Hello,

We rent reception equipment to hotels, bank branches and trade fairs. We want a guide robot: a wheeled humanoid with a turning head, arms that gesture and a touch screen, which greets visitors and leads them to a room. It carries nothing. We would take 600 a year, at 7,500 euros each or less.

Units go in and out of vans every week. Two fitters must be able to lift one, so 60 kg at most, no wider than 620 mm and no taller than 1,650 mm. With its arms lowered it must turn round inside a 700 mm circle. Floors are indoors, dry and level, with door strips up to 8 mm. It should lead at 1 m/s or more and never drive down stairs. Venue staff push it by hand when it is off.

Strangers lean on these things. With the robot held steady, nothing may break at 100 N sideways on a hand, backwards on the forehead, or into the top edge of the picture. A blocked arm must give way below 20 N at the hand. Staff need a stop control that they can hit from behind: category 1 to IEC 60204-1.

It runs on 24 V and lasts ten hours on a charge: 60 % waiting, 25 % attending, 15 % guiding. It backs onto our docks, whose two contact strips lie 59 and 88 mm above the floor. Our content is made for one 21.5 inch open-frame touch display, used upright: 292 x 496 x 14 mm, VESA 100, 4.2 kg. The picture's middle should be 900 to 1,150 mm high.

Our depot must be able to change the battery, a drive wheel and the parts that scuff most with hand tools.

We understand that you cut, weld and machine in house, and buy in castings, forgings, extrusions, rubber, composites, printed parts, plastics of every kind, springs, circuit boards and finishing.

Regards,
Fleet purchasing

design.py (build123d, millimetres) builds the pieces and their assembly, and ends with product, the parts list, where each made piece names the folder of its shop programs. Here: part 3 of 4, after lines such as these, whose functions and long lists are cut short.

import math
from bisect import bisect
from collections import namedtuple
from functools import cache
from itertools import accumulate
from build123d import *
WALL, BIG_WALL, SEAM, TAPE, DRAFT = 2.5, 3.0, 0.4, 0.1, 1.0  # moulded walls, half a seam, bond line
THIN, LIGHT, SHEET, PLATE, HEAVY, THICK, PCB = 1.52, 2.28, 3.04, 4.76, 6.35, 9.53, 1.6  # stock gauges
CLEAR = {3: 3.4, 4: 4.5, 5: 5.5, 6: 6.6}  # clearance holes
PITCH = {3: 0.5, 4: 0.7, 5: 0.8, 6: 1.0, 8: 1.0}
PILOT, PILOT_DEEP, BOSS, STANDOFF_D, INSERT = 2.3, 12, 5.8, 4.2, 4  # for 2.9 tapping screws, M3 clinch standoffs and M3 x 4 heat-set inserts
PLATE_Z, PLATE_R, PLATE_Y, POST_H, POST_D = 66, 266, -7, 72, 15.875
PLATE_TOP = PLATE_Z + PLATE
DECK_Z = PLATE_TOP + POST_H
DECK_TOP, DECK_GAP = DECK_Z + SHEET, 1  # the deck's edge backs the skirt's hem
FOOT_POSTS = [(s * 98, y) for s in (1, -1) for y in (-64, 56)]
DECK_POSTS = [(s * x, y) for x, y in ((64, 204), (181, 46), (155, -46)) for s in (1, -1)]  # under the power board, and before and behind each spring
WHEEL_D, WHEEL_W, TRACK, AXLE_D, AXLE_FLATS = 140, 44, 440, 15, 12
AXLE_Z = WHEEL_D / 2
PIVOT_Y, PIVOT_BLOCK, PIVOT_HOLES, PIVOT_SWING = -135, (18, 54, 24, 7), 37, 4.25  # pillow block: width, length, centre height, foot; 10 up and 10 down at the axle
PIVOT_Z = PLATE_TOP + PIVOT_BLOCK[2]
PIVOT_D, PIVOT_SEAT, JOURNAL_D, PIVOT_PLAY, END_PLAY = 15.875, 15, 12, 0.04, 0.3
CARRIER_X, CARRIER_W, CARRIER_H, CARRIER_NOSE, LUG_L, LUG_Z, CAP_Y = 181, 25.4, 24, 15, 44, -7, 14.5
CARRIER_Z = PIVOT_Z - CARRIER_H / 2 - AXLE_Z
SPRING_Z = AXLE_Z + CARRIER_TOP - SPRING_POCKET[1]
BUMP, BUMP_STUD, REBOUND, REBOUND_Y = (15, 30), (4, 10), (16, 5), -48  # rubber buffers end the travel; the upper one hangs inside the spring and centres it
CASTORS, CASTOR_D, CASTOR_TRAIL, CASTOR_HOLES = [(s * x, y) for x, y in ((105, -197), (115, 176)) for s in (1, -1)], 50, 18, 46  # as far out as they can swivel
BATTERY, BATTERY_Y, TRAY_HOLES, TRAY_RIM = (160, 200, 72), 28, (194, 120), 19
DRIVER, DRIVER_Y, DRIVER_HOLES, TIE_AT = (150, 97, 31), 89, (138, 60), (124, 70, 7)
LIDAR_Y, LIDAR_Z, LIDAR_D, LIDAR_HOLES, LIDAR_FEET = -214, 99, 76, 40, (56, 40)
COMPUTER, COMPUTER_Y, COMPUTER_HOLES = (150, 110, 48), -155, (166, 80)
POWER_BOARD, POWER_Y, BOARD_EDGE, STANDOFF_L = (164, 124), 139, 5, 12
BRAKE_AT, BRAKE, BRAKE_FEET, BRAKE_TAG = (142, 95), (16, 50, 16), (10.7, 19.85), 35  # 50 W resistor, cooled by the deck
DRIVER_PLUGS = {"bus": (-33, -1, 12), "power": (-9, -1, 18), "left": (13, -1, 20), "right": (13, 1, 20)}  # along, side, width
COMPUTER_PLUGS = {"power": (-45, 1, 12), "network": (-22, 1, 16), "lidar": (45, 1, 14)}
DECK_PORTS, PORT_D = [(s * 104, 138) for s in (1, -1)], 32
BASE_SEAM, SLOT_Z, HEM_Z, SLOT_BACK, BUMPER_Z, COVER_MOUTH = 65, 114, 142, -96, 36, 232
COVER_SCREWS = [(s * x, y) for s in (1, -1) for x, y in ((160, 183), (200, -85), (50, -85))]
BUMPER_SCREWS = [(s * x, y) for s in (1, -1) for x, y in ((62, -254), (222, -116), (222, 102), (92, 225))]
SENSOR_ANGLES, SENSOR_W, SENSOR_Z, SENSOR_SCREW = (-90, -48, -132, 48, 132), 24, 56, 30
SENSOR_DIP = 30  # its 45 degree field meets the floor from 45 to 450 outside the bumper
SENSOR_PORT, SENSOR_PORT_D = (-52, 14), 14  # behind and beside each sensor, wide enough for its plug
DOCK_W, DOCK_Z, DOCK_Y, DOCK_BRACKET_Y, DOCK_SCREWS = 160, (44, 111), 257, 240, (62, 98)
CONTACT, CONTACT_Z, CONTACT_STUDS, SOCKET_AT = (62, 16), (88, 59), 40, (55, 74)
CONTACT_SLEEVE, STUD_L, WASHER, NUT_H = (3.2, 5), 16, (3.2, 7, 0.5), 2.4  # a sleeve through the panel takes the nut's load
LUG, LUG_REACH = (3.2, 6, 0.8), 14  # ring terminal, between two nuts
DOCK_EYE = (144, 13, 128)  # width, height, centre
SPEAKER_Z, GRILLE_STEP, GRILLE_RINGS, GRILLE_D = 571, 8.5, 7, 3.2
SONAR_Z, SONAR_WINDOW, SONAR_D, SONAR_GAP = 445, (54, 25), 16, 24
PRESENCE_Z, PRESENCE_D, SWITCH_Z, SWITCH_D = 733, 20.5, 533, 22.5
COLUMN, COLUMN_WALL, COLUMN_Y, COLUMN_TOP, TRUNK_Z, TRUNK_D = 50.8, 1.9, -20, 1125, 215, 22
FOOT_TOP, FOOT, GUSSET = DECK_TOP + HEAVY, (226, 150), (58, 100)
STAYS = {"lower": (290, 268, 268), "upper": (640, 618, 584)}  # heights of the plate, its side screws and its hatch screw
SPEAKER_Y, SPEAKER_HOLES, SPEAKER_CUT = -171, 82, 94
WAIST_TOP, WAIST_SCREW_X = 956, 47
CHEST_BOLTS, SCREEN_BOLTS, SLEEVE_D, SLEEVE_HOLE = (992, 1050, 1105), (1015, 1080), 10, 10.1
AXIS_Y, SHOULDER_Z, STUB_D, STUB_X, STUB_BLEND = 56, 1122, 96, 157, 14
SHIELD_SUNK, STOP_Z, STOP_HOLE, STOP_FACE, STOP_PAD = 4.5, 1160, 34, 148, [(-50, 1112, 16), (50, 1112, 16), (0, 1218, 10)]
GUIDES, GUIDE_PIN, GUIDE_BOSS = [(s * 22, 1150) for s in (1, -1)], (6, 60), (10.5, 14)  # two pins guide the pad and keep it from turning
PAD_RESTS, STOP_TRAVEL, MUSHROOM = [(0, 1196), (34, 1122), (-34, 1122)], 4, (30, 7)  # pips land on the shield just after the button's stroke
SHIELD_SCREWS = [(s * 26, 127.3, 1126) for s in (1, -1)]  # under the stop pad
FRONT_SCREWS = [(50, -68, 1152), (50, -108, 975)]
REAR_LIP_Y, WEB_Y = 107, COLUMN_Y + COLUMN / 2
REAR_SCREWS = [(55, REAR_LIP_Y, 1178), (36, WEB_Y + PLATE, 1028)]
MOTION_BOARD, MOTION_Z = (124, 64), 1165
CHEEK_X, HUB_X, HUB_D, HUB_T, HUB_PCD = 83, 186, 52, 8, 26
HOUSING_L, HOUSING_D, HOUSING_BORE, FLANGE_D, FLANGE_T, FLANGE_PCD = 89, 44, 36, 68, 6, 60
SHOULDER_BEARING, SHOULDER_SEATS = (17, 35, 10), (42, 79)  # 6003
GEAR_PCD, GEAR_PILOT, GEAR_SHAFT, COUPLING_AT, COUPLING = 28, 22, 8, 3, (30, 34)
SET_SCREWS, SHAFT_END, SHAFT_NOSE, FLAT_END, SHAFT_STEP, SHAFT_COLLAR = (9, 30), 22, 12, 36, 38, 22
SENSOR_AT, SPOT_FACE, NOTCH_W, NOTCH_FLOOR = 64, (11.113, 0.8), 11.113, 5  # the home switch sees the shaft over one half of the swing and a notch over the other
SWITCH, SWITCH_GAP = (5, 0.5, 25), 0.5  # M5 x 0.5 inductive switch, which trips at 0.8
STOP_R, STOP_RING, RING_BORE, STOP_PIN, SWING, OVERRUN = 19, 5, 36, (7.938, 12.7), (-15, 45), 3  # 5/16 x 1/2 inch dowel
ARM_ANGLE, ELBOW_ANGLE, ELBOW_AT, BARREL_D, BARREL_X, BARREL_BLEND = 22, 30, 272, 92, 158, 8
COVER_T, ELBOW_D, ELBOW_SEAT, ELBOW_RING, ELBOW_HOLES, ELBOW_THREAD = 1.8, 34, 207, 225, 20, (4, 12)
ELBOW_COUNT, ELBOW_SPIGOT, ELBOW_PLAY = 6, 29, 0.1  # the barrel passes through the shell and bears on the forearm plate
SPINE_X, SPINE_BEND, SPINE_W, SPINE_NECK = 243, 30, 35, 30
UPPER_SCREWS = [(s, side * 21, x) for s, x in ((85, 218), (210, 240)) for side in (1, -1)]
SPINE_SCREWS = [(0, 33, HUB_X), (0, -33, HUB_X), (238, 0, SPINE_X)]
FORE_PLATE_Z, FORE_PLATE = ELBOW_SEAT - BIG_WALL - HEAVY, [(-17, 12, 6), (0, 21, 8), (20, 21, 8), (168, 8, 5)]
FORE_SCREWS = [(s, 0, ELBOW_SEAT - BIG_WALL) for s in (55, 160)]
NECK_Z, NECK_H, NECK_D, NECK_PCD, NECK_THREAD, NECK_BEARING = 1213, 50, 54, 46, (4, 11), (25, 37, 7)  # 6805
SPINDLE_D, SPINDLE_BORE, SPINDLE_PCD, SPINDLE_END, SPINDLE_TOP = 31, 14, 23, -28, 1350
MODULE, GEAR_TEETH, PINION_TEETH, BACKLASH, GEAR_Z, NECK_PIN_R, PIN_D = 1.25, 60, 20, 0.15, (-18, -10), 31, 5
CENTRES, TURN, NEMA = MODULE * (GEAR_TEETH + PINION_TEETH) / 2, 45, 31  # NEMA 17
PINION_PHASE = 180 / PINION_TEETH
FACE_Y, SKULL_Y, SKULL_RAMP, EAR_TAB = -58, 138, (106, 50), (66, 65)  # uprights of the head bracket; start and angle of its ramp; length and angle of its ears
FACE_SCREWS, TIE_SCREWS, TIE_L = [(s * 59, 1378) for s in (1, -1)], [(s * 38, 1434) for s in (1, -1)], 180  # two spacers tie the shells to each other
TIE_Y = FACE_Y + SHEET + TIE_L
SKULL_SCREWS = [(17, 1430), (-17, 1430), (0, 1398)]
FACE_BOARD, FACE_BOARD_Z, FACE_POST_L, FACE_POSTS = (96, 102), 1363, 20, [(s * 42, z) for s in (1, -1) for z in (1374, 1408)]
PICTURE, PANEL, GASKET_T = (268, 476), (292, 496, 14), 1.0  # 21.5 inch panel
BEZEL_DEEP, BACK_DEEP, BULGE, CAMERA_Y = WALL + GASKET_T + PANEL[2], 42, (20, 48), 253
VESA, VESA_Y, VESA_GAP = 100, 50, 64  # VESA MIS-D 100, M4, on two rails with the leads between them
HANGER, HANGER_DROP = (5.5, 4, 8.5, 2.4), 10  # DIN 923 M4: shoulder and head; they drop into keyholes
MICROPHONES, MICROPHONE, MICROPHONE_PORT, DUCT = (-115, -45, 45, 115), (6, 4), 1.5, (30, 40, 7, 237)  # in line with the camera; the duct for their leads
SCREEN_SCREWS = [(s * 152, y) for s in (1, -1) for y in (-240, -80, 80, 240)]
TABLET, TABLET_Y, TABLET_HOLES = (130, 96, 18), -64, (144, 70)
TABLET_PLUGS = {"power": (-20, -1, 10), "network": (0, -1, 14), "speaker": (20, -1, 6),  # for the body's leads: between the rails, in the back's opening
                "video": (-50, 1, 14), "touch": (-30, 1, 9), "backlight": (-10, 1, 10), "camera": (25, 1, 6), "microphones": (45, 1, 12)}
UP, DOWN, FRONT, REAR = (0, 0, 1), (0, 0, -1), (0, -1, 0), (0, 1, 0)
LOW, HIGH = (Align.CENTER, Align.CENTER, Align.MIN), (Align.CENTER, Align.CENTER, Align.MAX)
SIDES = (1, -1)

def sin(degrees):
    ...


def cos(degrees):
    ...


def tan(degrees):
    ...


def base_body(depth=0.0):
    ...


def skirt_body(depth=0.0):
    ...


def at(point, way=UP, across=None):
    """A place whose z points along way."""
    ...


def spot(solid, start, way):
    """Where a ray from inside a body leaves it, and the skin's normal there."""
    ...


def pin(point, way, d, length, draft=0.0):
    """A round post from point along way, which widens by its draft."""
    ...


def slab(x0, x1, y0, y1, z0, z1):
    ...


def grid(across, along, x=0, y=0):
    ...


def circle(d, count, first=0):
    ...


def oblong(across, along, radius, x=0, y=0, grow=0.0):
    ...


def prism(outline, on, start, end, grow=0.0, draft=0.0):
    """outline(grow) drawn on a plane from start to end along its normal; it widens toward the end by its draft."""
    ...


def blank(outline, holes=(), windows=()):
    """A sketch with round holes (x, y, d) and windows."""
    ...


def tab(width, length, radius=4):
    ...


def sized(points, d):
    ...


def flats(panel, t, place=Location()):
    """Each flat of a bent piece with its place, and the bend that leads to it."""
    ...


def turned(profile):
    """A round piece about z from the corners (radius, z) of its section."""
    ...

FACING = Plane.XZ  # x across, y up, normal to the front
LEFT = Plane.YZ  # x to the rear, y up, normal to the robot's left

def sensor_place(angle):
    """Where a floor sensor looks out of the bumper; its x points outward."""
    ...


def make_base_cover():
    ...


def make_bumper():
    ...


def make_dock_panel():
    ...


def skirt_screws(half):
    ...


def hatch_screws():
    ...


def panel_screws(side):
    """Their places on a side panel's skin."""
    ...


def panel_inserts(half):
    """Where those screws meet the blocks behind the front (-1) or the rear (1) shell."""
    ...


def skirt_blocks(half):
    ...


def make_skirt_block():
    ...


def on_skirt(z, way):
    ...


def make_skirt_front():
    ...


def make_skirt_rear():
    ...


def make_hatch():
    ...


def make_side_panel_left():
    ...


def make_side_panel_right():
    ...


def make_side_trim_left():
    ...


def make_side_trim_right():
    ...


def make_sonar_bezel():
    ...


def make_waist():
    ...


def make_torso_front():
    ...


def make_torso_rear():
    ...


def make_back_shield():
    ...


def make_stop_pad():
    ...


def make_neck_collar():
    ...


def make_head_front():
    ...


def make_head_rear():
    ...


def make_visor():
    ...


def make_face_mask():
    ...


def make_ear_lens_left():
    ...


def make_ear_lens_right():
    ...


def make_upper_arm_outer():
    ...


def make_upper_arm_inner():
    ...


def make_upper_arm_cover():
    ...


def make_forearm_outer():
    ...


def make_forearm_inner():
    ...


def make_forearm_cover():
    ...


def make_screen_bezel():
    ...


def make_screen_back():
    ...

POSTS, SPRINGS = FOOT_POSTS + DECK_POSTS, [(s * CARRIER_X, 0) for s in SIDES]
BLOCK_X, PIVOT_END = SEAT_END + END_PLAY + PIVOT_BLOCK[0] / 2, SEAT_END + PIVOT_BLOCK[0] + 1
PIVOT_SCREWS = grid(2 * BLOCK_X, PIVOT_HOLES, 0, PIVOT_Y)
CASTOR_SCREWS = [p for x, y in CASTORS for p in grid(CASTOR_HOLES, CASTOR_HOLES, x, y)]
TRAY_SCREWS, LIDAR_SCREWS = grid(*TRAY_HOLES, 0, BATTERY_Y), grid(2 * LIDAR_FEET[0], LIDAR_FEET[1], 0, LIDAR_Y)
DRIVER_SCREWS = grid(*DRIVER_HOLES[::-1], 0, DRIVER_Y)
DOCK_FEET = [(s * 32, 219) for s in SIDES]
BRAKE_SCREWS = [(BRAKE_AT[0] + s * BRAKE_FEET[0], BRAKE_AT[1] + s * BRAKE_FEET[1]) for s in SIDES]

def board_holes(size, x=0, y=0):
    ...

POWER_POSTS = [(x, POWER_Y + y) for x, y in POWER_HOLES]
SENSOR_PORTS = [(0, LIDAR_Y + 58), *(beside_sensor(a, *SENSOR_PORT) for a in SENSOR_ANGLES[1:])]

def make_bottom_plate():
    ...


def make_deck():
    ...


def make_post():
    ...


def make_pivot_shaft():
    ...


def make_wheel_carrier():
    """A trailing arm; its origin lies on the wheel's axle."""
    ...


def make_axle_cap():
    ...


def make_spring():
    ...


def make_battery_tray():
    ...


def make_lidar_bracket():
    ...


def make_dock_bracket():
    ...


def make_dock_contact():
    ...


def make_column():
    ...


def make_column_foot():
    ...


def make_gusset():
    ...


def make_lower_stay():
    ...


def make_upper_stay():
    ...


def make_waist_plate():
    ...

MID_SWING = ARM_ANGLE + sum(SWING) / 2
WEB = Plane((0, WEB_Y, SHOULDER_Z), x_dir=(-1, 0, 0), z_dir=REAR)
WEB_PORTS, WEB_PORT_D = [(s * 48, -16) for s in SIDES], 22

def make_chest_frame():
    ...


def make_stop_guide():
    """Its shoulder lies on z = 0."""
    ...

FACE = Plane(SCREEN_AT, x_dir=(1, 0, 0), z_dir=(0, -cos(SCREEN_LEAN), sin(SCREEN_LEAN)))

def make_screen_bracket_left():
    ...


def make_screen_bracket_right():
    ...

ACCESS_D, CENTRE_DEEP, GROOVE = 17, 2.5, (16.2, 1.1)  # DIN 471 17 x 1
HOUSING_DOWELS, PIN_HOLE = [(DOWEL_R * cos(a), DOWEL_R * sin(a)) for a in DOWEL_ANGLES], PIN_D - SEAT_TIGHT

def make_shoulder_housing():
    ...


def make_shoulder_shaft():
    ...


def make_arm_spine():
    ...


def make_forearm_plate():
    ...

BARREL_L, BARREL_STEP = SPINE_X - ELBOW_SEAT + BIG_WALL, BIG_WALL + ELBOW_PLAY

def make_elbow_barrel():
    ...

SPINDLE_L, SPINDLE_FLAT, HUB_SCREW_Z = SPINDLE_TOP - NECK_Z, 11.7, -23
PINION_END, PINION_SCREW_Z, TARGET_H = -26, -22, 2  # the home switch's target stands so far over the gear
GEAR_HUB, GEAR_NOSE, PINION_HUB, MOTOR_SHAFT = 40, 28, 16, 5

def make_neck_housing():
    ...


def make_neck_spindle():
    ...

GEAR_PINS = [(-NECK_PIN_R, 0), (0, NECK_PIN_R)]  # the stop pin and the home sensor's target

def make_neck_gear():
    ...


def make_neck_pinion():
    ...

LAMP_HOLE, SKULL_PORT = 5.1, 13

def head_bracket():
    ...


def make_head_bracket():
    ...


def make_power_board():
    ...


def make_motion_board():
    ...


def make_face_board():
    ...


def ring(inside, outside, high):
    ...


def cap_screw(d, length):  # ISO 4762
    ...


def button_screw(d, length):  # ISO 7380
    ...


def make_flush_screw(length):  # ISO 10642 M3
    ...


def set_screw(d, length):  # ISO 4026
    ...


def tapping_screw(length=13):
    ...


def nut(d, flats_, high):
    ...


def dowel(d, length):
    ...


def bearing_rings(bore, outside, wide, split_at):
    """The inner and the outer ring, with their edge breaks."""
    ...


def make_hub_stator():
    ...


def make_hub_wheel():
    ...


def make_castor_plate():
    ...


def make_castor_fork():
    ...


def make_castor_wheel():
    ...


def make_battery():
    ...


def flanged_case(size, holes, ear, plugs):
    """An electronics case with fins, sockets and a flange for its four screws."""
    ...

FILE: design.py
def make_brake_resistor():
    with BuildPart() as part:
        Box(*BRAKE, align=LOW)
        for s in SIDES:
            x, y = (s * v for v in BRAKE_FEET)
            extrude(blank(oblong(9, 10, 1, x - s * 0.5, y), [(x, y, CLEAR[3])]), 2, dir=UP)
        add(pin((0, -BRAKE_TAG, BRAKE[2] / 2), REAR, 2.5, 2 * BRAKE_TAG))
    return part.part


def make_bump_stop():
    (d, high), (stud, long) = BUMP, BUMP_STUD
    return turned([(0, -long), (stud / 2, -long), (stud / 2, 0), (d / 2, 0), (d / 2, high - 2), (d / 2 - 2, high), (0, high)])


def make_rebound_buffer():
    d, high = REBOUND
    return turned([(0, 0), (d / 2, 0), (d / 2 - 1.3, -high), (0, -high)])


def make_pivot_block():
    wide, long, high, foot = PIVOT_BLOCK
    with BuildPart() as part:
        extrude(blank(oblong(wide, long, 3), [(0, s * PIVOT_HOLES / 2, CLEAR[5]) for s in SIDES]), foot, dir=UP)
        with BuildSketch(LEFT):
            add(Face(tab(2 * JOURNAL_D, high + JOURNAL_D, JOURNAL_D - 0.5)))
        extrude(amount=wide / 2, both=True)
        add(pin((-wide, 0, high), (1, 0, 0), JOURNAL_D + 0.03, 2 * wide), mode=Mode.SUBTRACT)
    return part.part


def make_lidar():
    r = LIDAR_D / 2
    with BuildPart() as part:
        add(turned([(0, 0), (r, 0), (r, 18), (r - 1, 18), (r - 1, 20), (r, 20), (r, 38), (r - 3, 41), (0, 41)]))
        add([pin((x, y, 0), UP, 3, 7) for x, y in grid(LIDAR_HOLES, LIDAR_HOLES)], mode=Mode.SUBTRACT)
    return part.part


def make_floor_sensor():
    """Its face leans forward, so that it looks down past the bumper's lower edge."""
    high, tail, top = 8, -SENSOR_SCREW - 6, PLATE_Z - SENSOR_Z
    lean, look = high / 2 * tan(SENSOR_DIP), Vector(cos(SENSOR_DIP), 0, -sin(SENSOR_DIP))
    with BuildPart() as part:
        with BuildSketch(Plane.XZ):
            Polygon((tail, 0), (-lean, 0), (lean, high), (-8, high), (-8, top), (tail, top), align=None)
        extrude(amount=SENSOR_W / 2, both=True)
        add([pin((-SENSOR_SCREW, 0, 0), UP, CLEAR[3], top), *(pin((0, s * 5, high / 2), -look, 5, 0.5) for s in SIDES)], mode=Mode.SUBTRACT)
    return part.part


def make_dock_eye():
    with BuildPart() as part:
        add(prism(lambda g: oblong(*DOCK_EYE[:2], 3, 0, DOCK_EYE[2], g), FACING, -246, -280, 0.08, 0.6))
        add(base_body(0.3), mode=Mode.INTERSECT)
    return part.part


def make_ring_terminal():
    bore, outside, thick = LUG
    with BuildPart() as part:
        add([ring(*LUG), slab(bore / 2 + 0.5, LUG_REACH, -1.5, 1.5, 0, thick), pin((LUG_REACH, 0, outside / 3), (-1, 0, 0), outside / 1.5, 8)])
    return part.part


def make_light_ring():
    with BuildPart() as part:
        extrude(blank(oblong(524, 538, 261), windows=[oblong(512, 526, 255)]), 8, dir=DOWN)
    return part.part


def grommet(hole, wall, lip=2.0):
    r = hole / 2
    return turned([(r - 2, -1.5), (r + 2, -1.5), (r + 2, 0), (r, 0), (r, wall), (r + lip, wall), (r + lip, wall + 1.5), (r - 2, wall + 1.5)])


def make_cable_tie():
    with BuildPart() as part:
        Box(19, 19, 3, align=LOW)
        add(at((0, -1.8, TIE_AT[2]), REAR) * ring(6.2, 8.6, 3.6))
    return part.part


def make_edge_strip():
    inside = COLUMN - 2 * COLUMN_WALL
    with BuildPart() as part:
        extrude(Face(oblong(COLUMN - 1, COLUMN - 1, 2 * COLUMN_WALL)), 1.5, dir=UP)
        extrude(Face(oblong(inside - 0.1, inside - 0.1, COLUMN_WALL)), 8, dir=DOWN)
        extrude(Pos(0, 0, 2) * Face(oblong(inside - 3, inside - 3, 1)), 12, dir=DOWN, mode=Mode.SUBTRACT)
    return part.part


def make_speaker():
    with BuildPart() as part:
        extrude(blank(oblong(102, 102, 12), sized(grid(SPEAKER_HOLES, SPEAKER_HOLES), CLEAR[4]) + [(0, 0, 88)]), 3, dir=UP)
        add(turned([(0, -46), (32, -46), (32, -28), (24, -26), (46, -4), (46, 1), (44, 1), (14, -20), (0, -16)]))
    return part.part


def make_sonar():
    with BuildPart() as part:
        add([pin((s * SONAR_GAP / 2, 0, 0), DOWN, SONAR_D, 12) for s in SIDES])
        add(slab(-22, 22, -10, 10, -15, -12))
    return part.part


def stepper(length):
    """A NEMA 17 body behind z = 0."""
    with BuildPart() as part:
        Box(42, 42, length, align=HIGH)
        chamfer(part.edges().filter_by(Axis.Z), 4)
    return part.part


def motor_case(parts, holes, shaft):
    with BuildPart() as part:
        add([*parts, pin((0, 0, 0), UP, GEAR_PILOT, 2)])
        add([*(pin((x, y, 0), DOWN, 3, 6) for x, y in holes), pin((0, 0, 2), DOWN, shaft + 0.1, 22)], mode=Mode.SUBTRACT)
    return part.part


def motor_shaft(d, length):
    with BuildPart() as part:
        add(pin((0, 0, -19.9), UP, d, length + 19.9))
        add(slab(-d, 0.5 - d / 2, -d, d, 6, length), mode=Mode.SUBTRACT)
    return part.part


def make_coupling():
    with BuildPart() as part:
        add(turned([(GEAR_SHAFT / 2, 0), (COUPLING[0] / 2, 0), (COUPLING[0] / 2, COUPLING[1]), (SHAFT_NOSE / 2, COUPLING[1]), (SHAFT_NOSE / 2, COUPLING[1] / 2), (GEAR_SHAFT / 2, COUPLING[1] / 2)]))
        add([pin((0, 0, z - COUPLING_AT), (-1, 0, 0), 4, 20) for z in SET_SCREWS], mode=Mode.SUBTRACT)
    return part.part


def make_circlip():
    with BuildPart() as part:
        add(ring(GROOVE[0], 21, 1))
        add(slab(0, 12, -1, 1, 0, 1), mode=Mode.SUBTRACT)
    return part.part


def make_display():
    front = -WALL - GASKET_T
    with BuildPart() as part:
        with Locations((0, 0, front)):
            Box(*PANEL, align=HIGH)
        extrude(Pos(0, VESA_Y, -BEZEL_DEEP) * Face(oblong(VESA + 30, VESA + 30, 6)), BACK_DEEP - BEZEL_DEEP, dir=DOWN)
        add(slab(-VESA_GAP / 2, VESA_GAP / 2, -PANEL[1] / 2, PANEL[1] / 2, -BACK_DEEP, -BEZEL_DEEP), mode=Mode.SUBTRACT)
        add([pin((x, y, -BACK_DEEP), UP, 4, 10) for x, y in grid(VESA, VESA, 0, VESA_Y)], mode=Mode.SUBTRACT)
        add([pin((x, y, -BEZEL_DEEP), UP, 3, 6) for x, y in grid(*TABLET_HOLES, 0, TABLET_Y)], mode=Mode.SUBTRACT)
    return part.part


def make_gasket():
    with BuildPart() as part:
        extrude(blank(oblong(*PANEL[:2], 0), windows=[oblong(PICTURE[0] + 4, PICTURE[1] + 4, 0)]), GASKET_T, dir=DOWN)
    return part.part


def make_lamp():
    with BuildPart() as part:
        add([turned([(0, 0), (2.9, 0), (2.9, 1), (2.5, 1), (2.5, 6.5), (1.5, 8.2), (0, 8.6)]), *(slab(x - 0.25, x + 0.25, -0.25, 0.25, -4, 0) for x in (1.25, -1.25))])
    return part.part


def make_camera():
    with BuildPart() as part:
        add([pin((0, 0, 0), UP, 6, WALL - 0.2), slab(-30, 30, -4, 4, -6, 0)])
    return part.part


def make_hanger():
    shoulder, long, head, high = HANGER
    with BuildPart() as part:
        add(turned([(0, -6), (2, -6), (2, 0), (shoulder / 2, 0), (shoulder / 2, long), (head / 2, long), (head / 2, long + high), (0, long + high)]))
        with Locations((0, 0, long + high)):
            Box(head, 1.2, 1.2, align=HIGH, mode=Mode.SUBTRACT)
    return part.part


def make_head_tie():
    with BuildPart() as part:
        with BuildSketch():
            RegularPolygon(5.5 / 2, 6, major_radius=False)
        extrude(amount=TIE_L)
        add(pin((0, 0, 0), DOWN, 3, 6))
        add(pin((0, 0, TIE_L), DOWN, 3, 10), mode=Mode.SUBTRACT)
    return part.part


MUSHROOM_H, STEM = 16, (12, 10)  # the head screws onto the plunger's M12 x 1 stem
MUSHROOM_AT = STOP_FACE - WALL - REAR_LIP_Y - MUSHROOM_H


def make_stop_button():
    return turned([(0, -24), (10, -24), (10, -12), (11, -12), (11, 0), (14.5, 0), (14.5, 5), (8.05, 5), (8.05, 0), (9.05, 0), (9.05, -2 - STOP_TRAVEL), (0, -2 - STOP_TRAVEL)])


def make_stop_plunger():
    r, top = STEM[0] / 2, MUSHROOM_AT + STEM[1]
    return turned([(0, -2), (9, -2), (9, 0), (8, 0), (8, MUSHROOM_AT), (r, MUSHROOM_AT), (r, top), (0, top)])


def make_mushroom():
    r, deep, cap, under = STEM[0] / 2, STEM[1] + 1, MUSHROOM[0] / 2, MUSHROOM_H - MUSHROOM[1]
    return turned([(r, 0), (9, 0), (9, under), (cap, under), (cap - 0.4, MUSHROOM_H - 1), (cap - 1.4, MUSHROOM_H), (0, MUSHROOM_H), (0, deep), (r, deep)])

# ---------------------------------------------------------------- places
def upward(points, z):
    return [Pos(x, y, z) for x, y in points]


def downward(points, z):
    return [at((x, y, z), DOWN) for x, y in points]


def on_each(frames, places):
    return [frame * place for frame in frames for place in places]


def arm_frame(side, angle, x=0):
    """z runs outward along the shoulder's axis, x down the arm."""
    return at((side * x, AXIS_Y, SHOULDER_Z), (side, 0, 0), (0, -sin(angle), -cos(angle)))


def behind_skirt(place, radius):
    """Where a round nut bears on the skirt's hollow side."""
    on = Plane(place)
    rim = spot(skirt_body(BIG_WALL), on.from_local_coords((radius, 0, -20)), on.z_dir)[0]
    return at(on.origin + on.z_dir * on.to_local_coords(rim).Z, -on.z_dir)


def flange_place(panel, t, index):
    return list(flats(panel, t))[index][1]


if __name__ == "__main__":
    # Base
    carriers = upward(SPRINGS, AXLE_Z)
    wheels = [Pos(s * TRACK / 2, 0, AXLE_Z) * Rot(0, 0, 90 - s * 90) for s in SIDES]
    castors = upward(CASTORS, PLATE_Z)
    castor_axles = [at((x, y + CASTOR_TRAIL, CASTOR_D / 2), (1, 0, 0)) for x, y in CASTORS]
    sensors = [sensor_place(a) for a in SENSOR_ANGLES]
    power_z, driver_z, speaker_y = DECK_Z + STANDOFF_L, STAYS["lower"][0] + SHEET, SPEAKER_Y + SHEET + 3
    battery, driver, computer = Pos(0, BATTERY_Y, PLATE_Z), Pos(0, DRIVER_Y, driver_z) * Rot(0, 0, 90), Pos(0, COMPUTER_Y, DECK_TOP)
    studs = [at((s * CONTACT_STUDS / 2, DOCK_Y, z), FRONT, (1, 0, 0)) for z in CONTACT_Z for s in SIDES]
    terminals = on_each(studs[1::2], [Pos(0, 0, BIG_WALL + WASHER[2] + NUT_H)])
    # Upper body
    housings = [arm_frame(s, MID_SWING, CHEEK_X) for s in SIDES]
    shafts = [arm_frame(s, ARM_ANGLE, CHEEK_X) for s in SIDES]
    gearmotors = [arm_frame(s, 0, CHEEK_X - PLATE) for s in SIDES]
    arms = [arm_frame(s, ARM_ANGLE) for s in SIDES]
    forearms = [arm * Pos(ELBOW_AT, 0, 0) * Rot(0, 0, -s * ELBOW_ANGLE) for arm, s in zip(arms, SIDES)]
    neck, screen = Pos(0, AXIS_Y, NECK_Z), FACE.location
    neck_motor = neck * Pos(CENTRES, 0, 0) * Rot(0, 180, 0)
    head_plate = Pos(0, AXIS_Y, SPINDLE_TOP)
    motion_posts = board_holes(MOTION_BOARD, 0, MOTION_Z)
    motion_y, face_y = WEB_Y + PLATE - STANDOFF_L, FACE_Y + SHEET - FACE_POST_L
    ear_lamps = [head_plate * flange_place(head_bracket(), SHEET, k) * Pos(0, EAR_TAB[0] - 7, SHEET + 1) * Rot(180, 0, 0) for k in (1, 2)]
    tablet, microphones = screen * at((0, TABLET_Y, -BEZEL_DEEP), DOWN, (1, 0, 0)), on_each([screen], downward([(x, CAMERA_Y) for x in MICROPHONES], -WALL))
    switches = [*on_each(housings, [at((-SHOULDER_BEARING[0] / 2 - SWITCH_GAP, 0, SENSOR_AT), (-1, 0, 0))]), neck * Pos(0, NECK_PIN_R, GEAR_Z[1] + TARGET_H + SWITCH_GAP)]
    sonar = at((0, spot(skirt_body(), (SONAR_GAP / 2, 0, SONAR_Z), FRONT)[0].Y, SONAR_Z), FRONT, (1, 0, 0))
    presence, main_switch = on_skirt(PRESENCE_Z, FRONT) * Pos(0, 0, 0.03), on_skirt(SWITCH_Z, REAR) * Pos(0, 0, 0.1)

    # Screws and other small parts; z points the way they come from
    small = {
        "Castor screw": downward(CASTOR_SCREWS, PLATE_Z - 2.5),
        "Post screw": downward(POSTS, PLATE_Z) + upward(DECK_POSTS, DECK_TOP),
        "Foot screw": upward(FOOT_POSTS, FOOT_TOP),
        "Pivot pin": on_each(carriers, upward([(0, PIVOT_Y)], CARRIER_Z)),
        "Pivot screw": upward(PIVOT_SCREWS, PLATE_TOP + PIVOT_BLOCK[3]),
        "Axle screw": on_each(carriers, downward([(0, s * CAP_Y) for s in SIDES], -AXLE_D / 2 - PLATE)),
        "Tray screw": downward(TRAY_SCREWS, PLATE_Z - LIGHT),
        "Bracket screw": downward(LIDAR_SCREWS, PLATE_Z - THIN) + upward(DOCK_FEET, PLATE_TOP + THIN),
        "Driver screw": upward(DRIVER_SCREWS, driver_z + 3),
        "Lidar screw": downward(grid(LIDAR_HOLES, LIDAR_HOLES, 0, LIDAR_Y), LIDAR_Z - THIN),
        "Sensor screw": [place * Pos(-SENSOR_SCREW, 0, 0) * Rot(180, 0, 0) for place in sensors],
        "Bumper screw": downward(BUMPER_SCREWS, PLATE_Z - WALL),
        "Contact stud": on_each(studs, [Pos(0, 0, -LIGHT)]),
        "Contact sleeve": studs,
        "Contact washer": on_each(studs, [Pos(0, 0, BIG_WALL)]),
        "Contact nut": on_each(studs, [Pos(0, 0, BIG_WALL + WASHER[2])]) + on_each(terminals, [Pos(0, 0, LUG[2] + WASHER[2])]),
        "Ring terminal": terminals,
        "Spring washer": on_each(terminals, [Pos(0, 0, LUG[2])]),
        "Dock screw": [at((s * DOCK_SCREWS[0], DOCK_BRACKET_Y - THIN, DOCK_SCREWS[1]), FRONT) for s in SIDES],
        "Cover screw": upward(COVER_SCREWS, DECK_TOP),
        "Computer screw": upward(grid(*COMPUTER_HOLES, 0, COMPUTER_Y), DECK_TOP + 3),
        "Resistor screw": upward(BRAKE_SCREWS, DECK_TOP + 2),
        "Standoff": upward(POWER_POSTS, DECK_Z) + [at((x, WEB_Y + PLATE, z), FRONT) for x, z in motion_posts],
        "Face standoff": [at((x, FACE_Y + SHEET, z), FRONT) for x, z in FACE_POSTS],
        "Insert": panel_inserts(-1) + panel_inserts(1) + [at((x, TIE_Y, z), FRONT) for x, z in TIE_SCREWS],
        "Panel screw": panel_screws(1) + panel_screws(-1),
        "Board screw": upward(POWER_POSTS, power_z + PCB) + [at((x, motion_y - PCB, z), FRONT) for x, z in motion_posts] + [at((x, face_y - PCB, z), FRONT) for x, z in FACE_POSTS],
        "Speaker screw": [at((x, speaker_y, z), REAR) for x, z in grid(SPEAKER_HOLES, SPEAKER_HOLES, 0, SPEAKER_Z)],
        "Skirt block": skirt_blocks(-1) + skirt_blocks(1),
        "Skirt screw": skirt_screws(-1) + skirt_screws(1),
        "Hatch screw": hatch_screws(),
        "Waist screw": upward([(s * WAIST_SCREW_X, COLUMN_Y) for s in SIDES], WAIST_TOP),
        "Column bolt": [at((0, WEB_Y + PLATE, z), REAR) for z in CHEST_BOLTS] + [at((COLUMN / 2 + SHEET, COLUMN_Y, z), (1, 0, 0)) for z in SCREEN_BOLTS],
        "Column nut": [at((0, COLUMN_Y - COLUMN / 2, z), FRONT) for z in CHEST_BOLTS] + [at((-COLUMN / 2 - SHEET, COLUMN_Y, z), (-1, 0, 0)) for z in SCREEN_BOLTS],
        "Motor screw": on_each(gearmotors, upward(circle(GEAR_PCD, 4, 45), PLATE)) + on_each([neck_motor], upward(grid(NEMA, NEMA), PLATE)),
        "Coupling screw": on_each(shafts, [at((-r - 8, 0, z), (-1, 0, 0)) for r, z in zip((GEAR_SHAFT / 2 - 0.5, SHAFT_NOSE / 2 - 1), SET_SCREWS)]),
        "Housing screw": on_each(housings, upward(circle(FLANGE_PCD, 4, 45), FLANGE_T)),
        "Housing dowel": on_each(housings, downward(HOUSING_DOWELS, FLANGE_T)),
        "Stop pin": on_each(shafts, upward([(STOP_R, 0)], HOUSING_L + 0.5)),
        "Hub screw": on_each(arms, upward(circle(HUB_PCD, 4, 45), HUB_X + THICK)),
        "Elbow screw": on_each(forearms, upward(circle(ELBOW_HOLES, ELBOW_COUNT), SPINE_X + THICK) + downward(circle(ELBOW_HOLES, ELBOW_COUNT), FORE_PLATE_Z)),
        "Spine screw": on_each(arms, [Pos(x, y, z + THICK) for x, y, z in SPINE_SCREWS]),
        "Arm screw": on_each(arms, [Pos(x, y, z + WALL) for x, y, z in UPPER_SCREWS]),
        "Forearm screw": on_each(forearms, [Pos(x, y, z + WALL) for x, y, z in FORE_SCREWS]),
        "Neck screw": on_each([neck], downward(circle(NECK_PCD, 4, 45), -PLATE) + upward(circle(NECK_PCD, 2), NECK_H + WALL) + upward(circle(SPINDLE_PCD, 4, 45), SPINDLE_L + SHEET)),
        "Torso screw": [at((s * x, y - WALL, z), FRONT) for x, y, z in FRONT_SCREWS for s in SIDES],
        "Back screw": [at((s * x, y + WALL, z), REAR) for x, y, z in REAR_SCREWS for s in SIDES],
        "Stop guide": [at((x, REAR_LIP_Y, z), REAR) for x, z in GUIDES],
        "Guide pin": [at((x, STOP_FACE - WALL, z), FRONT) for x, z in GUIDES],
        "Shield screw": [at(seat, REAR) for seat in SHIELD_SCREWS],
        "Display screw": on_each([screen], downward([(s * VESA / 2, VESA_Y + VESA / 2) for s in SIDES], -BACK_DEEP - SHEET)),
        "Hanger screw": on_each([screen], downward([(s * VESA / 2, VESA_Y - VESA / 2) for s in SIDES], -BACK_DEEP)),
        "Tablet screw": on_each([screen], downward(grid(*TABLET_HOLES, 0, TABLET_Y), -BEZEL_DEEP - 2)),
        "Screen screw": on_each([screen], downward(SCREEN_SCREWS, -BEZEL_DEEP - WALL)),
        "Skull screw": [at((x, SKULL_Y - SHEET, z), FRONT) for x, z in SKULL_SCREWS],
        "Face screw": [at((x, FACE_Y - WALL, z), FRONT) for x, z in FACE_SCREWS],
        "Head tie": [at((x, TIE_Y, z), FRONT) for x, z in TIE_SCREWS],
        "Tie screw": [at((x, FACE_Y - WALL, z), FRONT) for x, z in TIE_SCREWS],
    }

    def copies(shape, places):
        return [place * shape for place in places]

    here = Location()
    shoulder_inner, shoulder_outer = bearing_rings(*SHOULDER_BEARING, 22.8)
    neck_inner, neck_outer = bearing_rings(*NECK_BEARING, 28.8)
    shoulder_seats, neck_seats = [Pos(0, 0, z) for z in SHOULDER_SEATS], [Pos(0, 0, z) for z in (0, NECK_H - NECK_BEARING[2])]

    assembly = Compound(children=[
        Pos(0, 0, PLATE_Z) * make_bottom_plate(),  # Bottom plate-1
        Pos(0, 0, DECK_Z) * make_deck(),  # Deck-1
        *copies(make_post(), upward(POSTS, PLATE_TOP)),  # Post
        at((0, PIVOT_Y, PIVOT_Z), (1, 0, 0), UP) * make_pivot_shaft(),  # Pivot shaft-1
        *copies(make_pivot_block(), upward([(s * BLOCK_X, PIVOT_Y) for s in SIDES], PLATE_TOP)),  # Pivot block
        *copies(make_rebound_buffer(), downward([(x, REBOUND_Y) for x, _ in SPRINGS], PLATE_TOP)),  # Rebound buffer
        *copies(make_spring(), upward(SPRINGS, SPRING_Z)),  # Suspension spring
        *copies(make_wheel_carrier(), carriers),  # Wheel carrier
        *copies(make_bump_stop(), downward(SPRINGS, DECK_Z)),  # Bump stop
        *copies(make_axle_cap(), on_each(carriers, [Pos(0, 0, -AXLE_D / 2 - PLATE)])),  # Axle cap
        *copies(make_hub_stator(), wheels),  # Hub motor stator
        *copies(make_hub_wheel(), wheels),  # Hub motor wheel
        *copies(make_castor_plate(), castors),  # Castor plate
        *copies(make_castor_fork(), castors),  # Castor fork
        *copies(make_castor_wheel(), castor_axles),  # Castor wheel
        Pos(0, BATTERY_Y, PLATE_Z - LIGHT) * make_battery_tray(),  # Battery tray-1
        battery * make_battery(),  # Battery-1
        *copies(Box(20, BATTERY[1] - 20, DECK_Z - PLATE_Z - BATTERY[2], align=HIGH), upward([(s * 55, BATTERY_Y) for s in SIDES], DECK_Z)),  # Foam strip
        driver * flanged_case(DRIVER, DRIVER_HOLES, 3, DRIVER_PLUGS),  # Wheel driver-1
        Pos(0, LIDAR_Y, LIDAR_Z - THIN) * make_lidar_bracket(),  # Lidar bracket-1
        Pos(0, LIDAR_Y, LIDAR_Z) * make_lidar(),  # Lidar-1
        *copies(make_cable_tie(), upward([(s * TIE_AT[0], TIE_AT[1]) for s in SIDES], PLATE_TOP)),  # Cable tie
        *copies(make_floor_sensor(), sensors),  # Floor sensor
        *copies(grommet(SENSOR_PORT_D, PLATE, 0.5), upward(SENSOR_PORTS, PLATE_Z)),  # Sensor grommet
        here * make_bumper(),  # Bumper-1
        Pos(0, PLATE_Y, BUMPER_Z - TAPE) * make_light_ring(),  # Light ring-1
        Pos(0, DOCK_BRACKET_Y, PLATE_TOP) * make_dock_bracket(),  # Dock bracket-1
        here * make_dock_panel(),  # Dock panel-1
        *copies(make_dock_contact(), [at((0, DOCK_Y, z), REAR, (1, 0, 0)) for z in CONTACT_Z]),  # Dock contact
        at((SOCKET_AT[0], DOCK_Y, SOCKET_AT[1]), REAR) * turned([(0, -13), (3.25, -13), (3.25, -8), (4, -8), (4, 0), (5, 0), (5, 2), (2.8, 2), (2.8, -7), (0, -7)]),  # Charging socket-1
        at((SOCKET_AT[0], DOCK_Y - BIG_WALL, SOCKET_AT[1]), FRONT) * nut(8, 13, 4),  # Socket nut-1
        here * make_base_cover(),  # Base cover-1
        here * make_dock_eye(),  # Dock sensor-1
        *copies(grommet(PORT_D, SHEET), upward(DECK_PORTS, DECK_Z)),  # Deck grommet
        computer * flanged_case(COMPUTER, COMPUTER_HOLES, 3, COMPUTER_PLUGS),  # Navigation computer-1
        Pos(*BRAKE_AT, DECK_TOP) * make_brake_resistor(),  # Brake resistor-1
        Pos(0, POWER_Y, power_z) * make_power_board(),  # Power board-1
        Pos(0, 0, DECK_TOP) * make_column_foot(),  # Column foot-1
        Pos(0, COLUMN_Y, FOOT_TOP) * make_column(),  # Column-1
        *copies(make_gusset(), [at((s * COLUMN / 2, COLUMN_Y + s * SHEET / 2, FOOT_TOP), (0, -s, 0), (s, 0, 0)) for s in SIDES]),  # Gusset
        *copies(ring(CLEAR[6], SLEEVE_D, COLUMN), [at((0, WEB_Y, z), FRONT) for z in CHEST_BOLTS] + [at((-COLUMN / 2, COLUMN_Y, z), (1, 0, 0)) for z in SCREEN_BOLTS]),  # Crush sleeve
        Pos(0, 0, STAYS["lower"][0]) * make_lower_stay(),  # Lower stay-1
        Pos(0, 0, STAYS["upper"][0]) * make_upper_stay(),  # Upper stay-1
        Pos(0, 0, WAIST_TOP - BIG_WALL - PLATE) * make_waist_plate(),  # Waist plate-1
        Pos(0, COLUMN_Y, COLUMN_TOP) * make_edge_strip(),  # Edge strip-1
        at((0, WEB_Y - COLUMN_WALL, TRUNK_Z), REAR) * grommet(TRUNK_D, COLUMN_WALL),  # Column grommet-1
        at((0, speaker_y, SPEAKER_Z), FRONT, (1, 0, 0)) * make_speaker(),  # Speaker-1
        here * make_skirt_front(),  # Skirt front-1
        here * make_skirt_rear(),  # Skirt rear-1
        *copies(make_skirt_block(), small["Skirt block"]),  # Skirt block
        here * make_hatch(),  # Hatch-1
        here * make_side_panel_left(),  # Side panel left-1
        here * make_side_panel_right(),  # Side panel right-1
        here * make_side_trim_left(),  # Side trim left-1
        here * make_side_trim_right(),  # Side trim right-1
        here * make_sonar_bezel(),  # Sonar bezel-1
        sonar * make_sonar(),  # Sonar-1
        presence * turned([(0, -16), (10, -16), (10, 0), (11.5, 0), (11.5, 1.5), (6, 1.5), (4, 3.5), (0, 4)]),  # Presence sensor-1
        behind_skirt(presence, 12.5) * ring(20, 25, 4),  # Presence sensor nut-1
        behind_skirt(main_switch, 13.5) * ring(22, 27, 4),  # Main switch nut-1
        main_switch * turned([(0, -26), (11, -26), (11, 0), (24, 0), (23, 2), (18, 2), (18, 1), (0, 1.5)]),  # Main switch-1
        here * make_waist(),  # Waist-1
        WEB.location * make_chest_frame(),  # Chest frame-1
        *copies(grommet(WEB_PORT_D, PLATE, 0.5), on_each([WEB.location], upward(WEB_PORTS, 0))),  # Web grommet
        at((0, motion_y, MOTION_Z), FRONT, (1, 0, 0)) * make_motion_board(),  # Motion board-1
        at((0, REAR_LIP_Y, STOP_Z), REAR) * make_stop_button(),  # Emergency stop button-1
        at((0, REAR_LIP_Y, STOP_Z), REAR) * make_stop_plunger(),  # Stop button plunger-1
        at((0, REAR_LIP_Y - PLATE, STOP_Z), FRONT) * nut(22, 26, 4),  # Stop button nut-1
        at((0, REAR_LIP_Y + MUSHROOM_AT, STOP_Z), REAR) * make_mushroom(),  # Stop button head-1
        at((0, STOP_FACE, STOP_Z), REAR, (-1, 0, 0)) * make_stop_pad(),  # Stop pad-1
        *copies(make_stop_guide(), small["Stop guide"]),  # Stop guide
        *copies(dowel(*GUIDE_PIN), small["Guide pin"]),  # Guide pin
        at((COLUMN / 2, 0, SHOULDER_Z), (1, 0, 0), (0, 1, 0)) * make_screen_bracket_left(),  # Screen bracket left-1
        at((-COLUMN / 2, 0, SHOULDER_Z), (-1, 0, 0), (0, -1, 0)) * make_screen_bracket_right(),  # Screen bracket right-1
        here * make_torso_front(),  # Torso front-1
        here * make_torso_rear(),  # Torso rear-1
        here * make_back_shield(),  # Back shield-1
        *copies(pin((0, 0, 0), UP, *MICROPHONE), microphones),  # Microphone
        screen * make_screen_bezel(),  # Screen bezel-1
        screen * make_screen_back(),  # Screen back-1
        screen * make_display(),  # Display-1
        screen * Pos(0, 0, -WALL) * make_gasket(),  # Display gasket-1
        screen * Pos(0, CAMERA_Y, -WALL) * make_camera(),  # Camera-1
        tablet * flanged_case(TABLET, TABLET_HOLES, 2, TABLET_PLUGS),  # Screen computer-1
        *copies(motor_case([pin((0, 0, 0), DOWN, 36, 33), Pos(0, 0, -33) * stepper(33)], circle(GEAR_PCD, 4, 45), GEAR_SHAFT), gearmotors),  # Shoulder gearmotor
        *copies(motor_shaft(GEAR_SHAFT, 20), on_each(shafts, [Pos(0, 0, -PLATE)])),  # Shoulder gearmotor shaft
        *copies(make_coupling(), on_each(shafts, [Pos(0, 0, COUPLING_AT)])),  # Shoulder coupling
        *copies(make_shoulder_housing(), housings),  # Shoulder housing
        *copies(shoulder_outer, on_each(housings, shoulder_seats)),  # Shoulder bearing outer
        *copies(shoulder_inner, on_each(shafts, shoulder_seats)),  # Shoulder bearing inner
        *copies(make_shoulder_shaft(), shafts),  # Shoulder shaft
        *copies(make_circlip(), on_each(shafts, [Pos(0, 0, SHOULDER_SEATS[0] - 1.02)])),  # Circlip
        *copies(pin((0, 0, 0), UP, SWITCH[0], SWITCH[2]), switches),  # Home sensor
        *copies(nut(5, 8, 2.5), [*on_each(housings, [at((SPOT_FACE[1] - HOUSING_D / 2, 0, SENSOR_AT), (-1, 0, 0))]), neck * at((0, NECK_PIN_R, -PLATE), DOWN)]),  # Home sensor nut
        *copies(make_arm_spine(), on_each(arms, [Pos(0, 0, HUB_X)])),  # Arm spine
        *copies(make_upper_arm_inner(), arms),  # Upper arm inner
        *copies(make_upper_arm_outer(), arms),  # Upper arm outer
        *copies(make_upper_arm_cover(), arms),  # Upper arm cover
        *copies(make_elbow_barrel(), on_each(forearms, [Pos(0, 0, SPINE_X - BARREL_L)])),  # Elbow barrel
        *copies(Torus(ELBOW_D / 2 + 1.5, 2), on_each(forearms, [Pos(0, 0, ELBOW_RING)])),  # Elbow ring
        *copies(make_forearm_plate(), on_each(forearms, [Pos(0, 0, FORE_PLATE_Z)])),  # Forearm plate
        *copies(make_forearm_outer(), forearms),  # Forearm outer
        *copies(make_forearm_inner(), forearms),  # Forearm inner
        *copies(make_forearm_cover(), forearms),  # Forearm cover
        neck * make_neck_housing(),  # Neck housing-1
        *copies(neck_outer, on_each([neck], neck_seats)),  # Neck bearing outer
        *copies(neck_inner, on_each([neck], neck_seats)),  # Neck bearing inner
        neck * make_neck_spindle(),  # Neck spindle-1
        *copies(ring(SPINDLE_BORE - 2, SPINDLE_BORE, 10), on_each([neck], [Pos(0, 0, z) for z in (SPINDLE_END - 1, SPINDLE_L - 6)])),  # Cable bush
        neck * make_neck_gear(),  # Neck gear-1
        neck * Pos(*GEAR_PINS[0], GEAR_Z[0]) * dowel(PIN_D, 16),  # Neck stop pin-1
        neck * Pos(*GEAR_PINS[1], GEAR_Z[1] + TARGET_H - 10) * dowel(PIN_D, 10),  # Home target-1
        neck * at((-SPINDLE_FLAT - 8, 0, HUB_SCREW_Z), (-1, 0, 0)) * set_screw(5, 8),  # Gear screw, thread lock-1
        neck_motor * motor_case([stepper(34)], grid(NEMA, NEMA), MOTOR_SHAFT),  # Neck motor-1
        neck * Pos(CENTRES, 0, 0) * Rot(0, 0, PINION_PHASE) * Rot(0, 180, 0) * motor_shaft(MOTOR_SHAFT, 24),  # Neck motor shaft-1
        neck * Pos(CENTRES, 0, 0) * Rot(0, 0, PINION_PHASE) * make_neck_pinion(),  # Neck pinion-1
        neck * Pos(CENTRES, 0, 0) * Rot(0, 0, PINION_PHASE) * at((MOTOR_SHAFT / 2 + 5.5, 0, PINION_SCREW_Z), (1, 0, 0)) * set_screw(3, 6),  # Pinion screw, thread lock-1
        neck * Pos(0, 0, NECK_H) * make_neck_collar(),  # Neck collar-1
        head_plate * make_head_bracket(),  # Head bracket-1
        at((SKULL_SCREWS[0][0], FACE_Y, SKULL_SCREWS[0][1]), REAR) * grommet(SKULL_PORT, SHEET, 0.5),  # Head grommet-1
        *copies(make_lamp(), ear_lamps),  # Ear lamp
        at((0, face_y, FACE_BOARD_Z), FRONT, (1, 0, 0)) * make_face_board(),  # Face board-1
        here * make_head_rear(),  # Head rear-1
        here * make_head_front(),  # Head front-1
        here * make_face_mask(),  # Face mask-1
        here * make_visor(),  # Visor-1
        here * make_ear_lens_left(),  # Ear lens left-1
        here * make_ear_lens_right(),  # Ear lens right-1
        *copies(button_screw(4, 8), small["Castor screw"]),  # Castor screw, thread lock
        *copies(button_screw(6, 16), small["Post screw"]),  # Post screw, thread lock
        *copies(cap_screw(6, 20), small["Foot screw"]),  # Foot screw, thread lock
        *copies(dowel(PIN_D, CARRIER_H), small["Pivot pin"]),  # Pivot pin
        *copies(button_screw(5, 12), small["Pivot screw"]),  # Pivot screw, patch lock
        *copies(cap_screw(5, 16), small["Axle screw"]),  # Axle screw, thread lock
        *copies(button_screw(4, 8), small["Tray screw"]),  # Tray screw, thread lock
        *copies(button_screw(4, 6), small["Bracket screw"]),  # Bracket screw, thread lock
        *copies(button_screw(3, 6), small["Driver screw"]),  # Driver screw, thread lock
        *copies(button_screw(3, 6), small["Lidar screw"]),  # Lidar screw, patch lock
        *copies(button_screw(3, 16), small["Sensor screw"]),  # Sensor screw, patch lock
        *copies(button_screw(4, 8), small["Bumper screw"]),  # Bumper screw, patch lock
        *copies(pin((0, 0, 0), UP, 3, STUD_L), small["Contact stud"]),  # Contact stud
        *copies(ring(*CONTACT_SLEEVE, BIG_WALL), small["Contact sleeve"]),  # Contact sleeve
        *copies(ring(*WASHER), small["Contact washer"]),  # Contact washer
        *copies(nut(3, 5.5, NUT_H), small["Contact nut"]),  # Contact nut
        *copies(make_ring_terminal(), small["Ring terminal"]),  # Ring terminal
        *copies(ring(*WASHER), small["Spring washer"]),  # Spring washer
        *copies(tapping_screw(), small["Dock screw"]),  # Dock screw
        *copies(tapping_screw(), small["Cover screw"]),  # Cover screw
        *copies(button_screw(3, 6), small["Computer screw"]),  # Computer screw, thread lock
        *copies(ring(3, STANDOFF_D, STANDOFF_L), small["Standoff"]),  # Standoff
        *copies(ring(3, STANDOFF_D, FACE_POST_L), small["Face standoff"]),  # Face standoff
        *copies(button_screw(3, 6), small["Resistor screw"]),  # Resistor screw, thread lock
        *copies(ring(3, INSERT, -INSERT), small["Insert"]),  # Insert
        *copies(button_screw(3, 10), small["Panel screw"]),  # Panel screw, patch lock
        *copies(button_screw(3, 6), small["Board screw"]),  # Board screw
        *copies(button_screw(3, 6), small["Speaker screw"]),  # Speaker screw, patch lock
        *copies(make_flush_screw(12), small["Skirt screw"]),  # Skirt screw, patch lock
        *copies(make_flush_screw(6), small["Hatch screw"]),  # Hatch screw, patch lock
        *copies(button_screw(4, 8), small["Waist screw"]),  # Waist screw, patch lock
        *copies(cap_screw(6, 65), small["Column bolt"]),  # Column bolt
        *copies(nut(6, 10, 7), small["Column nut"]),  # Column nut
        *copies(button_screw(3, 8), small["Motor screw"]),  # Motor screw, thread lock
        *copies(set_screw(4, 8), small["Coupling screw"]),  # Coupling screw, thread lock
        *copies(cap_screw(4, 12), small["Housing screw"]),  # Housing screw, thread lock
        *copies(dowel(PIN_D, 10), small["Housing dowel"]),  # Housing dowel
        *copies(dowel(*STOP_PIN), small["Stop pin"]),  # Stop pin
        *copies(button_screw(4, 16), small["Hub screw"]),  # Hub screw, thread lock
        *copies(button_screw(4, 16), small["Elbow screw"]),  # Elbow screw, patch lock
        *copies(tapping_screw(19), small["Spine screw"]),  # Spine screw
        *copies(tapping_screw(), small["Arm screw"]),  # Arm screw
        *copies(tapping_screw(19), small["Forearm screw"]),  # Forearm screw
        *copies(button_screw(4, 10), small["Neck screw"]),  # Neck screw, patch lock
        *copies(button_screw(4, 8), small["Back screw"]),  # Back screw, patch lock
        *copies(button_screw(3, 6), small["Torso screw"]),  # Torso screw, patch lock
        *copies(button_screw(4, 10), small["Display screw"]),  # Display screw, thread lock
        *copies(make_hanger(), small["Hanger screw"]),  # Hanger screw, thread lock
        *copies(tapping_screw(9.5), small["Shield screw"]),  # Shield screw
        *copies(button_screw(3, 6), small["Tablet screw"]),  # Tablet screw, thread lock
        *copies(tapping_screw(), small["Screen screw"]),  # Screen screw
        *copies(tapping_screw(), small["Skull screw"]),  # Skull screw
        *copies(button_screw(3, 6), small["Face screw"]),  # Face screw, patch lock
        *copies(make_head_tie(), small["Head tie"]),  # Head tie
        *copies(button_screw(3, 12), small["Tie screw"]),  # Tie screw, patch lock
    ])

    # ------------------------------------------------------------ the product
    LOCKS = {**{f"{use} screw": ", thread lock" for use in ("Castor", "Post", "Foot", "Axle", "Tray", "Bracket", "Driver", "Computer", "Motor", "Coupling", "Housing", "Hub", "Gear", "Pinion",
                                                              "Display", "Hanger", "Tablet", "Resistor")},
             **{f"{use} screw": ", patch lock" for use in ("Speaker", "Elbow", "Neck", "Bumper", "Torso", "Back", "Waist", "Skirt", "Hatch", "Panel", "Face", "Tie", "Sensor", "Lidar", "Pivot")}}  # a nylon patch, as liquid lock cracks ABS

    def called(name):
        return name + LOCKS.get(name, "")

    def made(material, finish, *names, **more):
        return {name: {"folder": name.lower().replace(" ", "_"), "material": material, "finish": finish, **more} for name in names}

    def standard(name, *uses):
        return {called(use): {"bought": name} for use in uses}

    def unit(name, material, finish, grams, **more):
        return {"bought": name, "material": material, "finish": finish, "grams": grams, **more}

    def threads(d, points, start, end, male=False, pitch=None):
        return [{"male": male, "d": d, "pitch": pitch or PITCH[d], "from": [x, y, start], "to": [x, y, end]} for x, y in points]

    def of(name, first, last=None):
        return [f"{called(name)}-{k}" for k in range(first, (last or first) + 1)]

    def share(name, k, each):
        """The copies of the left (k = 0) or the right (k = 1) side."""
        return of(name, k * each + 1, k * each + each)

    def one(name, k=0):
        return f"{called(name)}-{k + 1}"

    def xyz(vector):
        return [round(v, 4) for v in vector]

    def put(names, way=None, travel=40, **more):
        step = {"put": [names] if isinstance(names, str) else names, **more}
        return step if way is None else {**step, "from": xyz(way), "travel": travel}

    def fit(name, first=1, last=None, travel=20, back=1):
        """Steps that bring small parts in along their axes."""
        ways = {}
        for k in range(first, (last or len(small[name])) + 1):
            ways.setdefault(tuple(xyz(Plane(small[name][k - 1]).z_dir * back)), []).append(one(name, k - 1))
        return [put(names, way, travel) for way, names in ways.items()]

    def group(name, steps, way=None, travel=0, **more):
        return [{"group": name, "steps": steps}, put("@" + name, way, travel, **more)]

    WHITE, GREY, DARK, SILVER, BLACK = "#f4f3f0 paint", "#77797e plastic", "#2e2d33 plastic", "#c9cbd0 paint", "black plastic"
    HUB_MOTOR = "5.5 inch hub servo motor 24 V 150 W, 4 N m rated, 12 N m peak, with Hall sensors and 1024-line encoder"
    CASTOR = "swivel castor 50 mm with polyurethane wheel, plate 60 x 60"
    GEARMOTOR = "NEMA 17 stepper gearmotor 1.2 A with 27:1 planetary gearbox, 4 N m"
    STEPPER = "NEMA 17 stepper motor 42 x 34, 1.2 A, 0.28 N m"
    STOP_BUTTON = "push-pull emergency stop button 22 mm, 2 NC, 24 V 3 A"
    pieces = {
        **made("mild steel S235", "zinc steel", "Bottom plate", "Axle cap", "Battery tray", "Lidar bracket", "Dock bracket"),
        **made("mild steel S235", "dark grey paint", "Column foot", "Column", "Gusset", "Lower stay", "Upper stay", "Waist plate", "Chest frame", "Screen bracket left", "Screen bracket right"),
        **made("aluminium 5052-H32", "aluminium", "Deck", "Head bracket", "Arm spine", "Forearm plate"),
        **made("aluminium 6061-T6", "aluminium", "Wheel carrier", "Shoulder housing", "Elbow barrel", "Neck housing", "Neck spindle", "Neck gear"),
        **made("free-cutting steel 11SMnPb30", "zinc steel", "Post"),
        **made("steel C45", "blackened steel", "Pivot shaft"),
        **made("alloy steel 42CrMo4", "blackened steel", "Shoulder shaft"),
        **made("spring steel", "steel", "Suspension spring"),
        **made("brass C260", "nickel", "Dock contact"),
        **made("brass C360", "brass", "Neck pinion", "Stop guide"),
        **made("PC-ABS", WHITE, "Base cover", "Bumper"),
        **made("ABS", WHITE, "Skirt front", "Skirt rear", "Hatch", "Side panel left", "Side panel right", "Torso front", "Torso rear", "Screen bezel", "Screen back",
               "Head front", "Head rear", "Upper arm inner", "Upper arm outer", "Forearm inner", "Forearm outer"),
        **made("ABS", "#f4f3f0 plastic", "Dock panel", "Sonar bezel", "Stop pad", "Skirt block"),
        **made("ABS", SILVER, "Waist", "Back shield", "Neck collar"),
        **made("ABS", DARK, "Side trim left", "Side trim right"),
        **made("ABS", GREY, "Upper arm cover", "Forearm cover"),
        **made("PC", "#0b0a0d clear", "Visor"),  # smoked, so that the red lamps shine through
        **made("ABS", BLACK, "Face mask"),
        **made("PC", "#3c55ff plastic", "Ear lens left", "Ear lens right"),
        **made("FR4", "green plastic", "Power board", "Motion board"),
        **made("FR4", BLACK, "Face board"),
        "Pivot block": unit("self-aligning polymer pillow block 12 mm, centre height 24, dry running", "PA6-GF30", BLACK, 18),
        "Bump stop": unit("rubber buffer 15 x 30, 70 Shore A, with M4 x 10 stud", "rubber", "black rubber", 10, threads=threads(BUMP_STUD[0], [(0, 0)], 0, -BUMP_STUD[1], True)),
        "Hub motor stator": unit(HUB_MOTOR, "steel", "steel", 1250),
        "Hub motor wheel": unit(HUB_MOTOR, "aluminium", "black rubber", 1250),
        "Castor plate": unit(CASTOR, "steel", "zinc steel", 100),
        "Castor fork": unit(CASTOR, "steel", "zinc steel", 80),
        "Castor wheel": unit(CASTOR, "PA6", "dark grey plastic", 45),
        "Battery": unit("lithium battery pack 24 V 20 Ah with protection board and thermistor", "ABS", "#1e5fb4 plastic", 4000),
        "Foam strip": unit("self-adhesive foam strip 20 x 180 x 7", "foam", "black rubber", 3),  # drawn as the battery squeezes it
        "Cable tie": unit("self-adhesive cable tie mount 19 x 19 with tie", "PA6", BLACK, 1),
        "Edge strip": unit("open tube insert for 2 inch square tube", "PA6", BLACK, 4),
        "Wheel driver": unit("two-channel hub servo driver 24 V, 15 A a channel, RS485, with 24 V quick-stop input", "aluminium", "black paint", 450),
        "Lidar": unit("lidar scanner 360 degrees, 40 m, 5 V 2 W", "ABS", BLACK, 190, threads=threads(3, grid(LIDAR_HOLES, LIDAR_HOLES), 0, 7)),
        "Floor sensor": unit("time-of-flight cliff sensor 5 V, 8 x 8 zones in a 45 degree field, with a 3-pole plug", "ABS", BLACK, 9),
        "Brake resistor": unit("aluminium-housed resistor 2.2 ohm 50 W", "aluminium", "aluminium", 30),
        "Light ring": unit("blue LED strip 24 V 5 W in a PVC diffuser, 6 x 8", "PVC", "#2a6bff plastic", 95),
        "Contact sleeve": unit("plain brass spacer 3.2 x 5 x 3", "brass", "nickel", 0.3),
        "Ring terminal": unit("tinned crimp ring terminal M3 for 1.5 mm2", "copper", "nickel", 0.6),
        "Dock sensor": unit("infrared docking receiver bar 5 V", "PC", BLACK, 30),
        "Deck grommet": unit("rubber grommet for a 32 mm hole", "rubber", "black rubber", 3),
        "Web grommet": unit("rubber grommet for a 22 mm hole in 5 mm sheet", "rubber", "black rubber", 2),
        "Sensor grommet": unit("rubber grommet for a 14 mm hole", "rubber", "black rubber", 1),
        "Head grommet": unit("rubber grommet for a 13 mm hole", "rubber", "black rubber", 1),
        "Cable bush": unit("nylon bush 12 x 14 x 10", "PA6", "white plastic", 1),
        "Crush sleeve": unit("plain steel spacer 6.6 x 10 x 50.8", "steel", "steel", 18),
        "Column grommet": unit("rubber grommet for a 22 mm hole", "rubber", "black rubber", 2),
        "Navigation computer": unit("fanless navigation computer 12 V 12 W with inertial sensor and Wi-Fi", "aluminium", "black paint", 900),
        "Speaker": unit("loudspeaker 4 inch, 4 ohm 10 W", "steel", BLACK, 450),
        "Sonar": unit("ultrasonic sensor 40 kHz 5 V with two 16 mm transducers", "aluminium", BLACK, 10),
        "Presence sensor": unit("panel-mount infrared presence sensor 5 V", "ABS", "#4a3a34 plastic", 8, threads=threads(20, [(0, 0)], 0, -16, True, 1)),
        "Presence sensor nut": unit("round panel nut M20 x 1", "PA6", BLACK, 1, threads=threads(20, [(0, 0)], 0, 4, False, 1)),
        "Main switch": unit("round main switch 24 V 30 A with 48 mm bezel", "PA6", "#dfe0e4 plastic", 25, threads=threads(22, [(0, 0)], 0, -26, True, 1)),
        "Main switch nut": unit("round panel nut M22 x 1", "PA6", BLACK, 1, threads=threads(22, [(0, 0)], 0, 4, False, 1)),
        "Emergency stop button": unit(STOP_BUTTON, "PA6", BLACK, 24, threads=threads(22, [(0, 0)], 0, -12, True, 1)),
        "Stop button plunger": unit(STOP_BUTTON, "PA6", BLACK, 6, threads=threads(STEM[0], [(0, 0)], MUSHROOM_AT, MUSHROOM_AT + STEM[1], True, 1)),
        "Stop button head": unit("screw-on mushroom head 30 mm", "PA6", "red plastic", 5, threads=threads(STEM[0], [(0, 0)], 0, STEM[1] + 1, False, 1)),
        "Stop button nut": unit("panel nut M22 x 1", "brass", "nickel", 6, threads=threads(22, [(0, 0)], 0, 4, False, 1)),
        "Microphone": unit("far-field microphone capsule 6 mm", "aluminium", BLACK, 1),
        "Display": unit("21.5 inch open-frame touch display 12 V 16 W, VESA 100", "steel", "#b5f0f7 plastic", 4200,
                        threads=threads(4, grid(VESA, VESA, 0, VESA_Y), -BACK_DEEP, 10 - BACK_DEEP) + threads(3, grid(*TABLET_HOLES, 0, TABLET_Y), -BEZEL_DEEP, 6 - BEZEL_DEEP)),
        "Display gasket": unit("self-adhesive foam gasket 1.5 mm for a 21.5 inch panel", "foam", "black rubber", 4),  # drawn as the panel squeezes it
        "Camera": unit("wide-angle USB camera module, 8 megapixels, 5 V", "ABS", BLACK, 5),
        "Screen computer": unit("Android computer 12 V 6 W with four microphone inputs, audio amplifier and echo reference", "aluminium", "black paint", 300),
        "Shoulder gearmotor": unit(GEARMOTOR, "steel", "black paint", 415, threads=threads(3, circle(GEAR_PCD, 4, 45), 0, -6)),
        "Shoulder gearmotor shaft": unit(GEARMOTOR, "steel", "steel", 15),
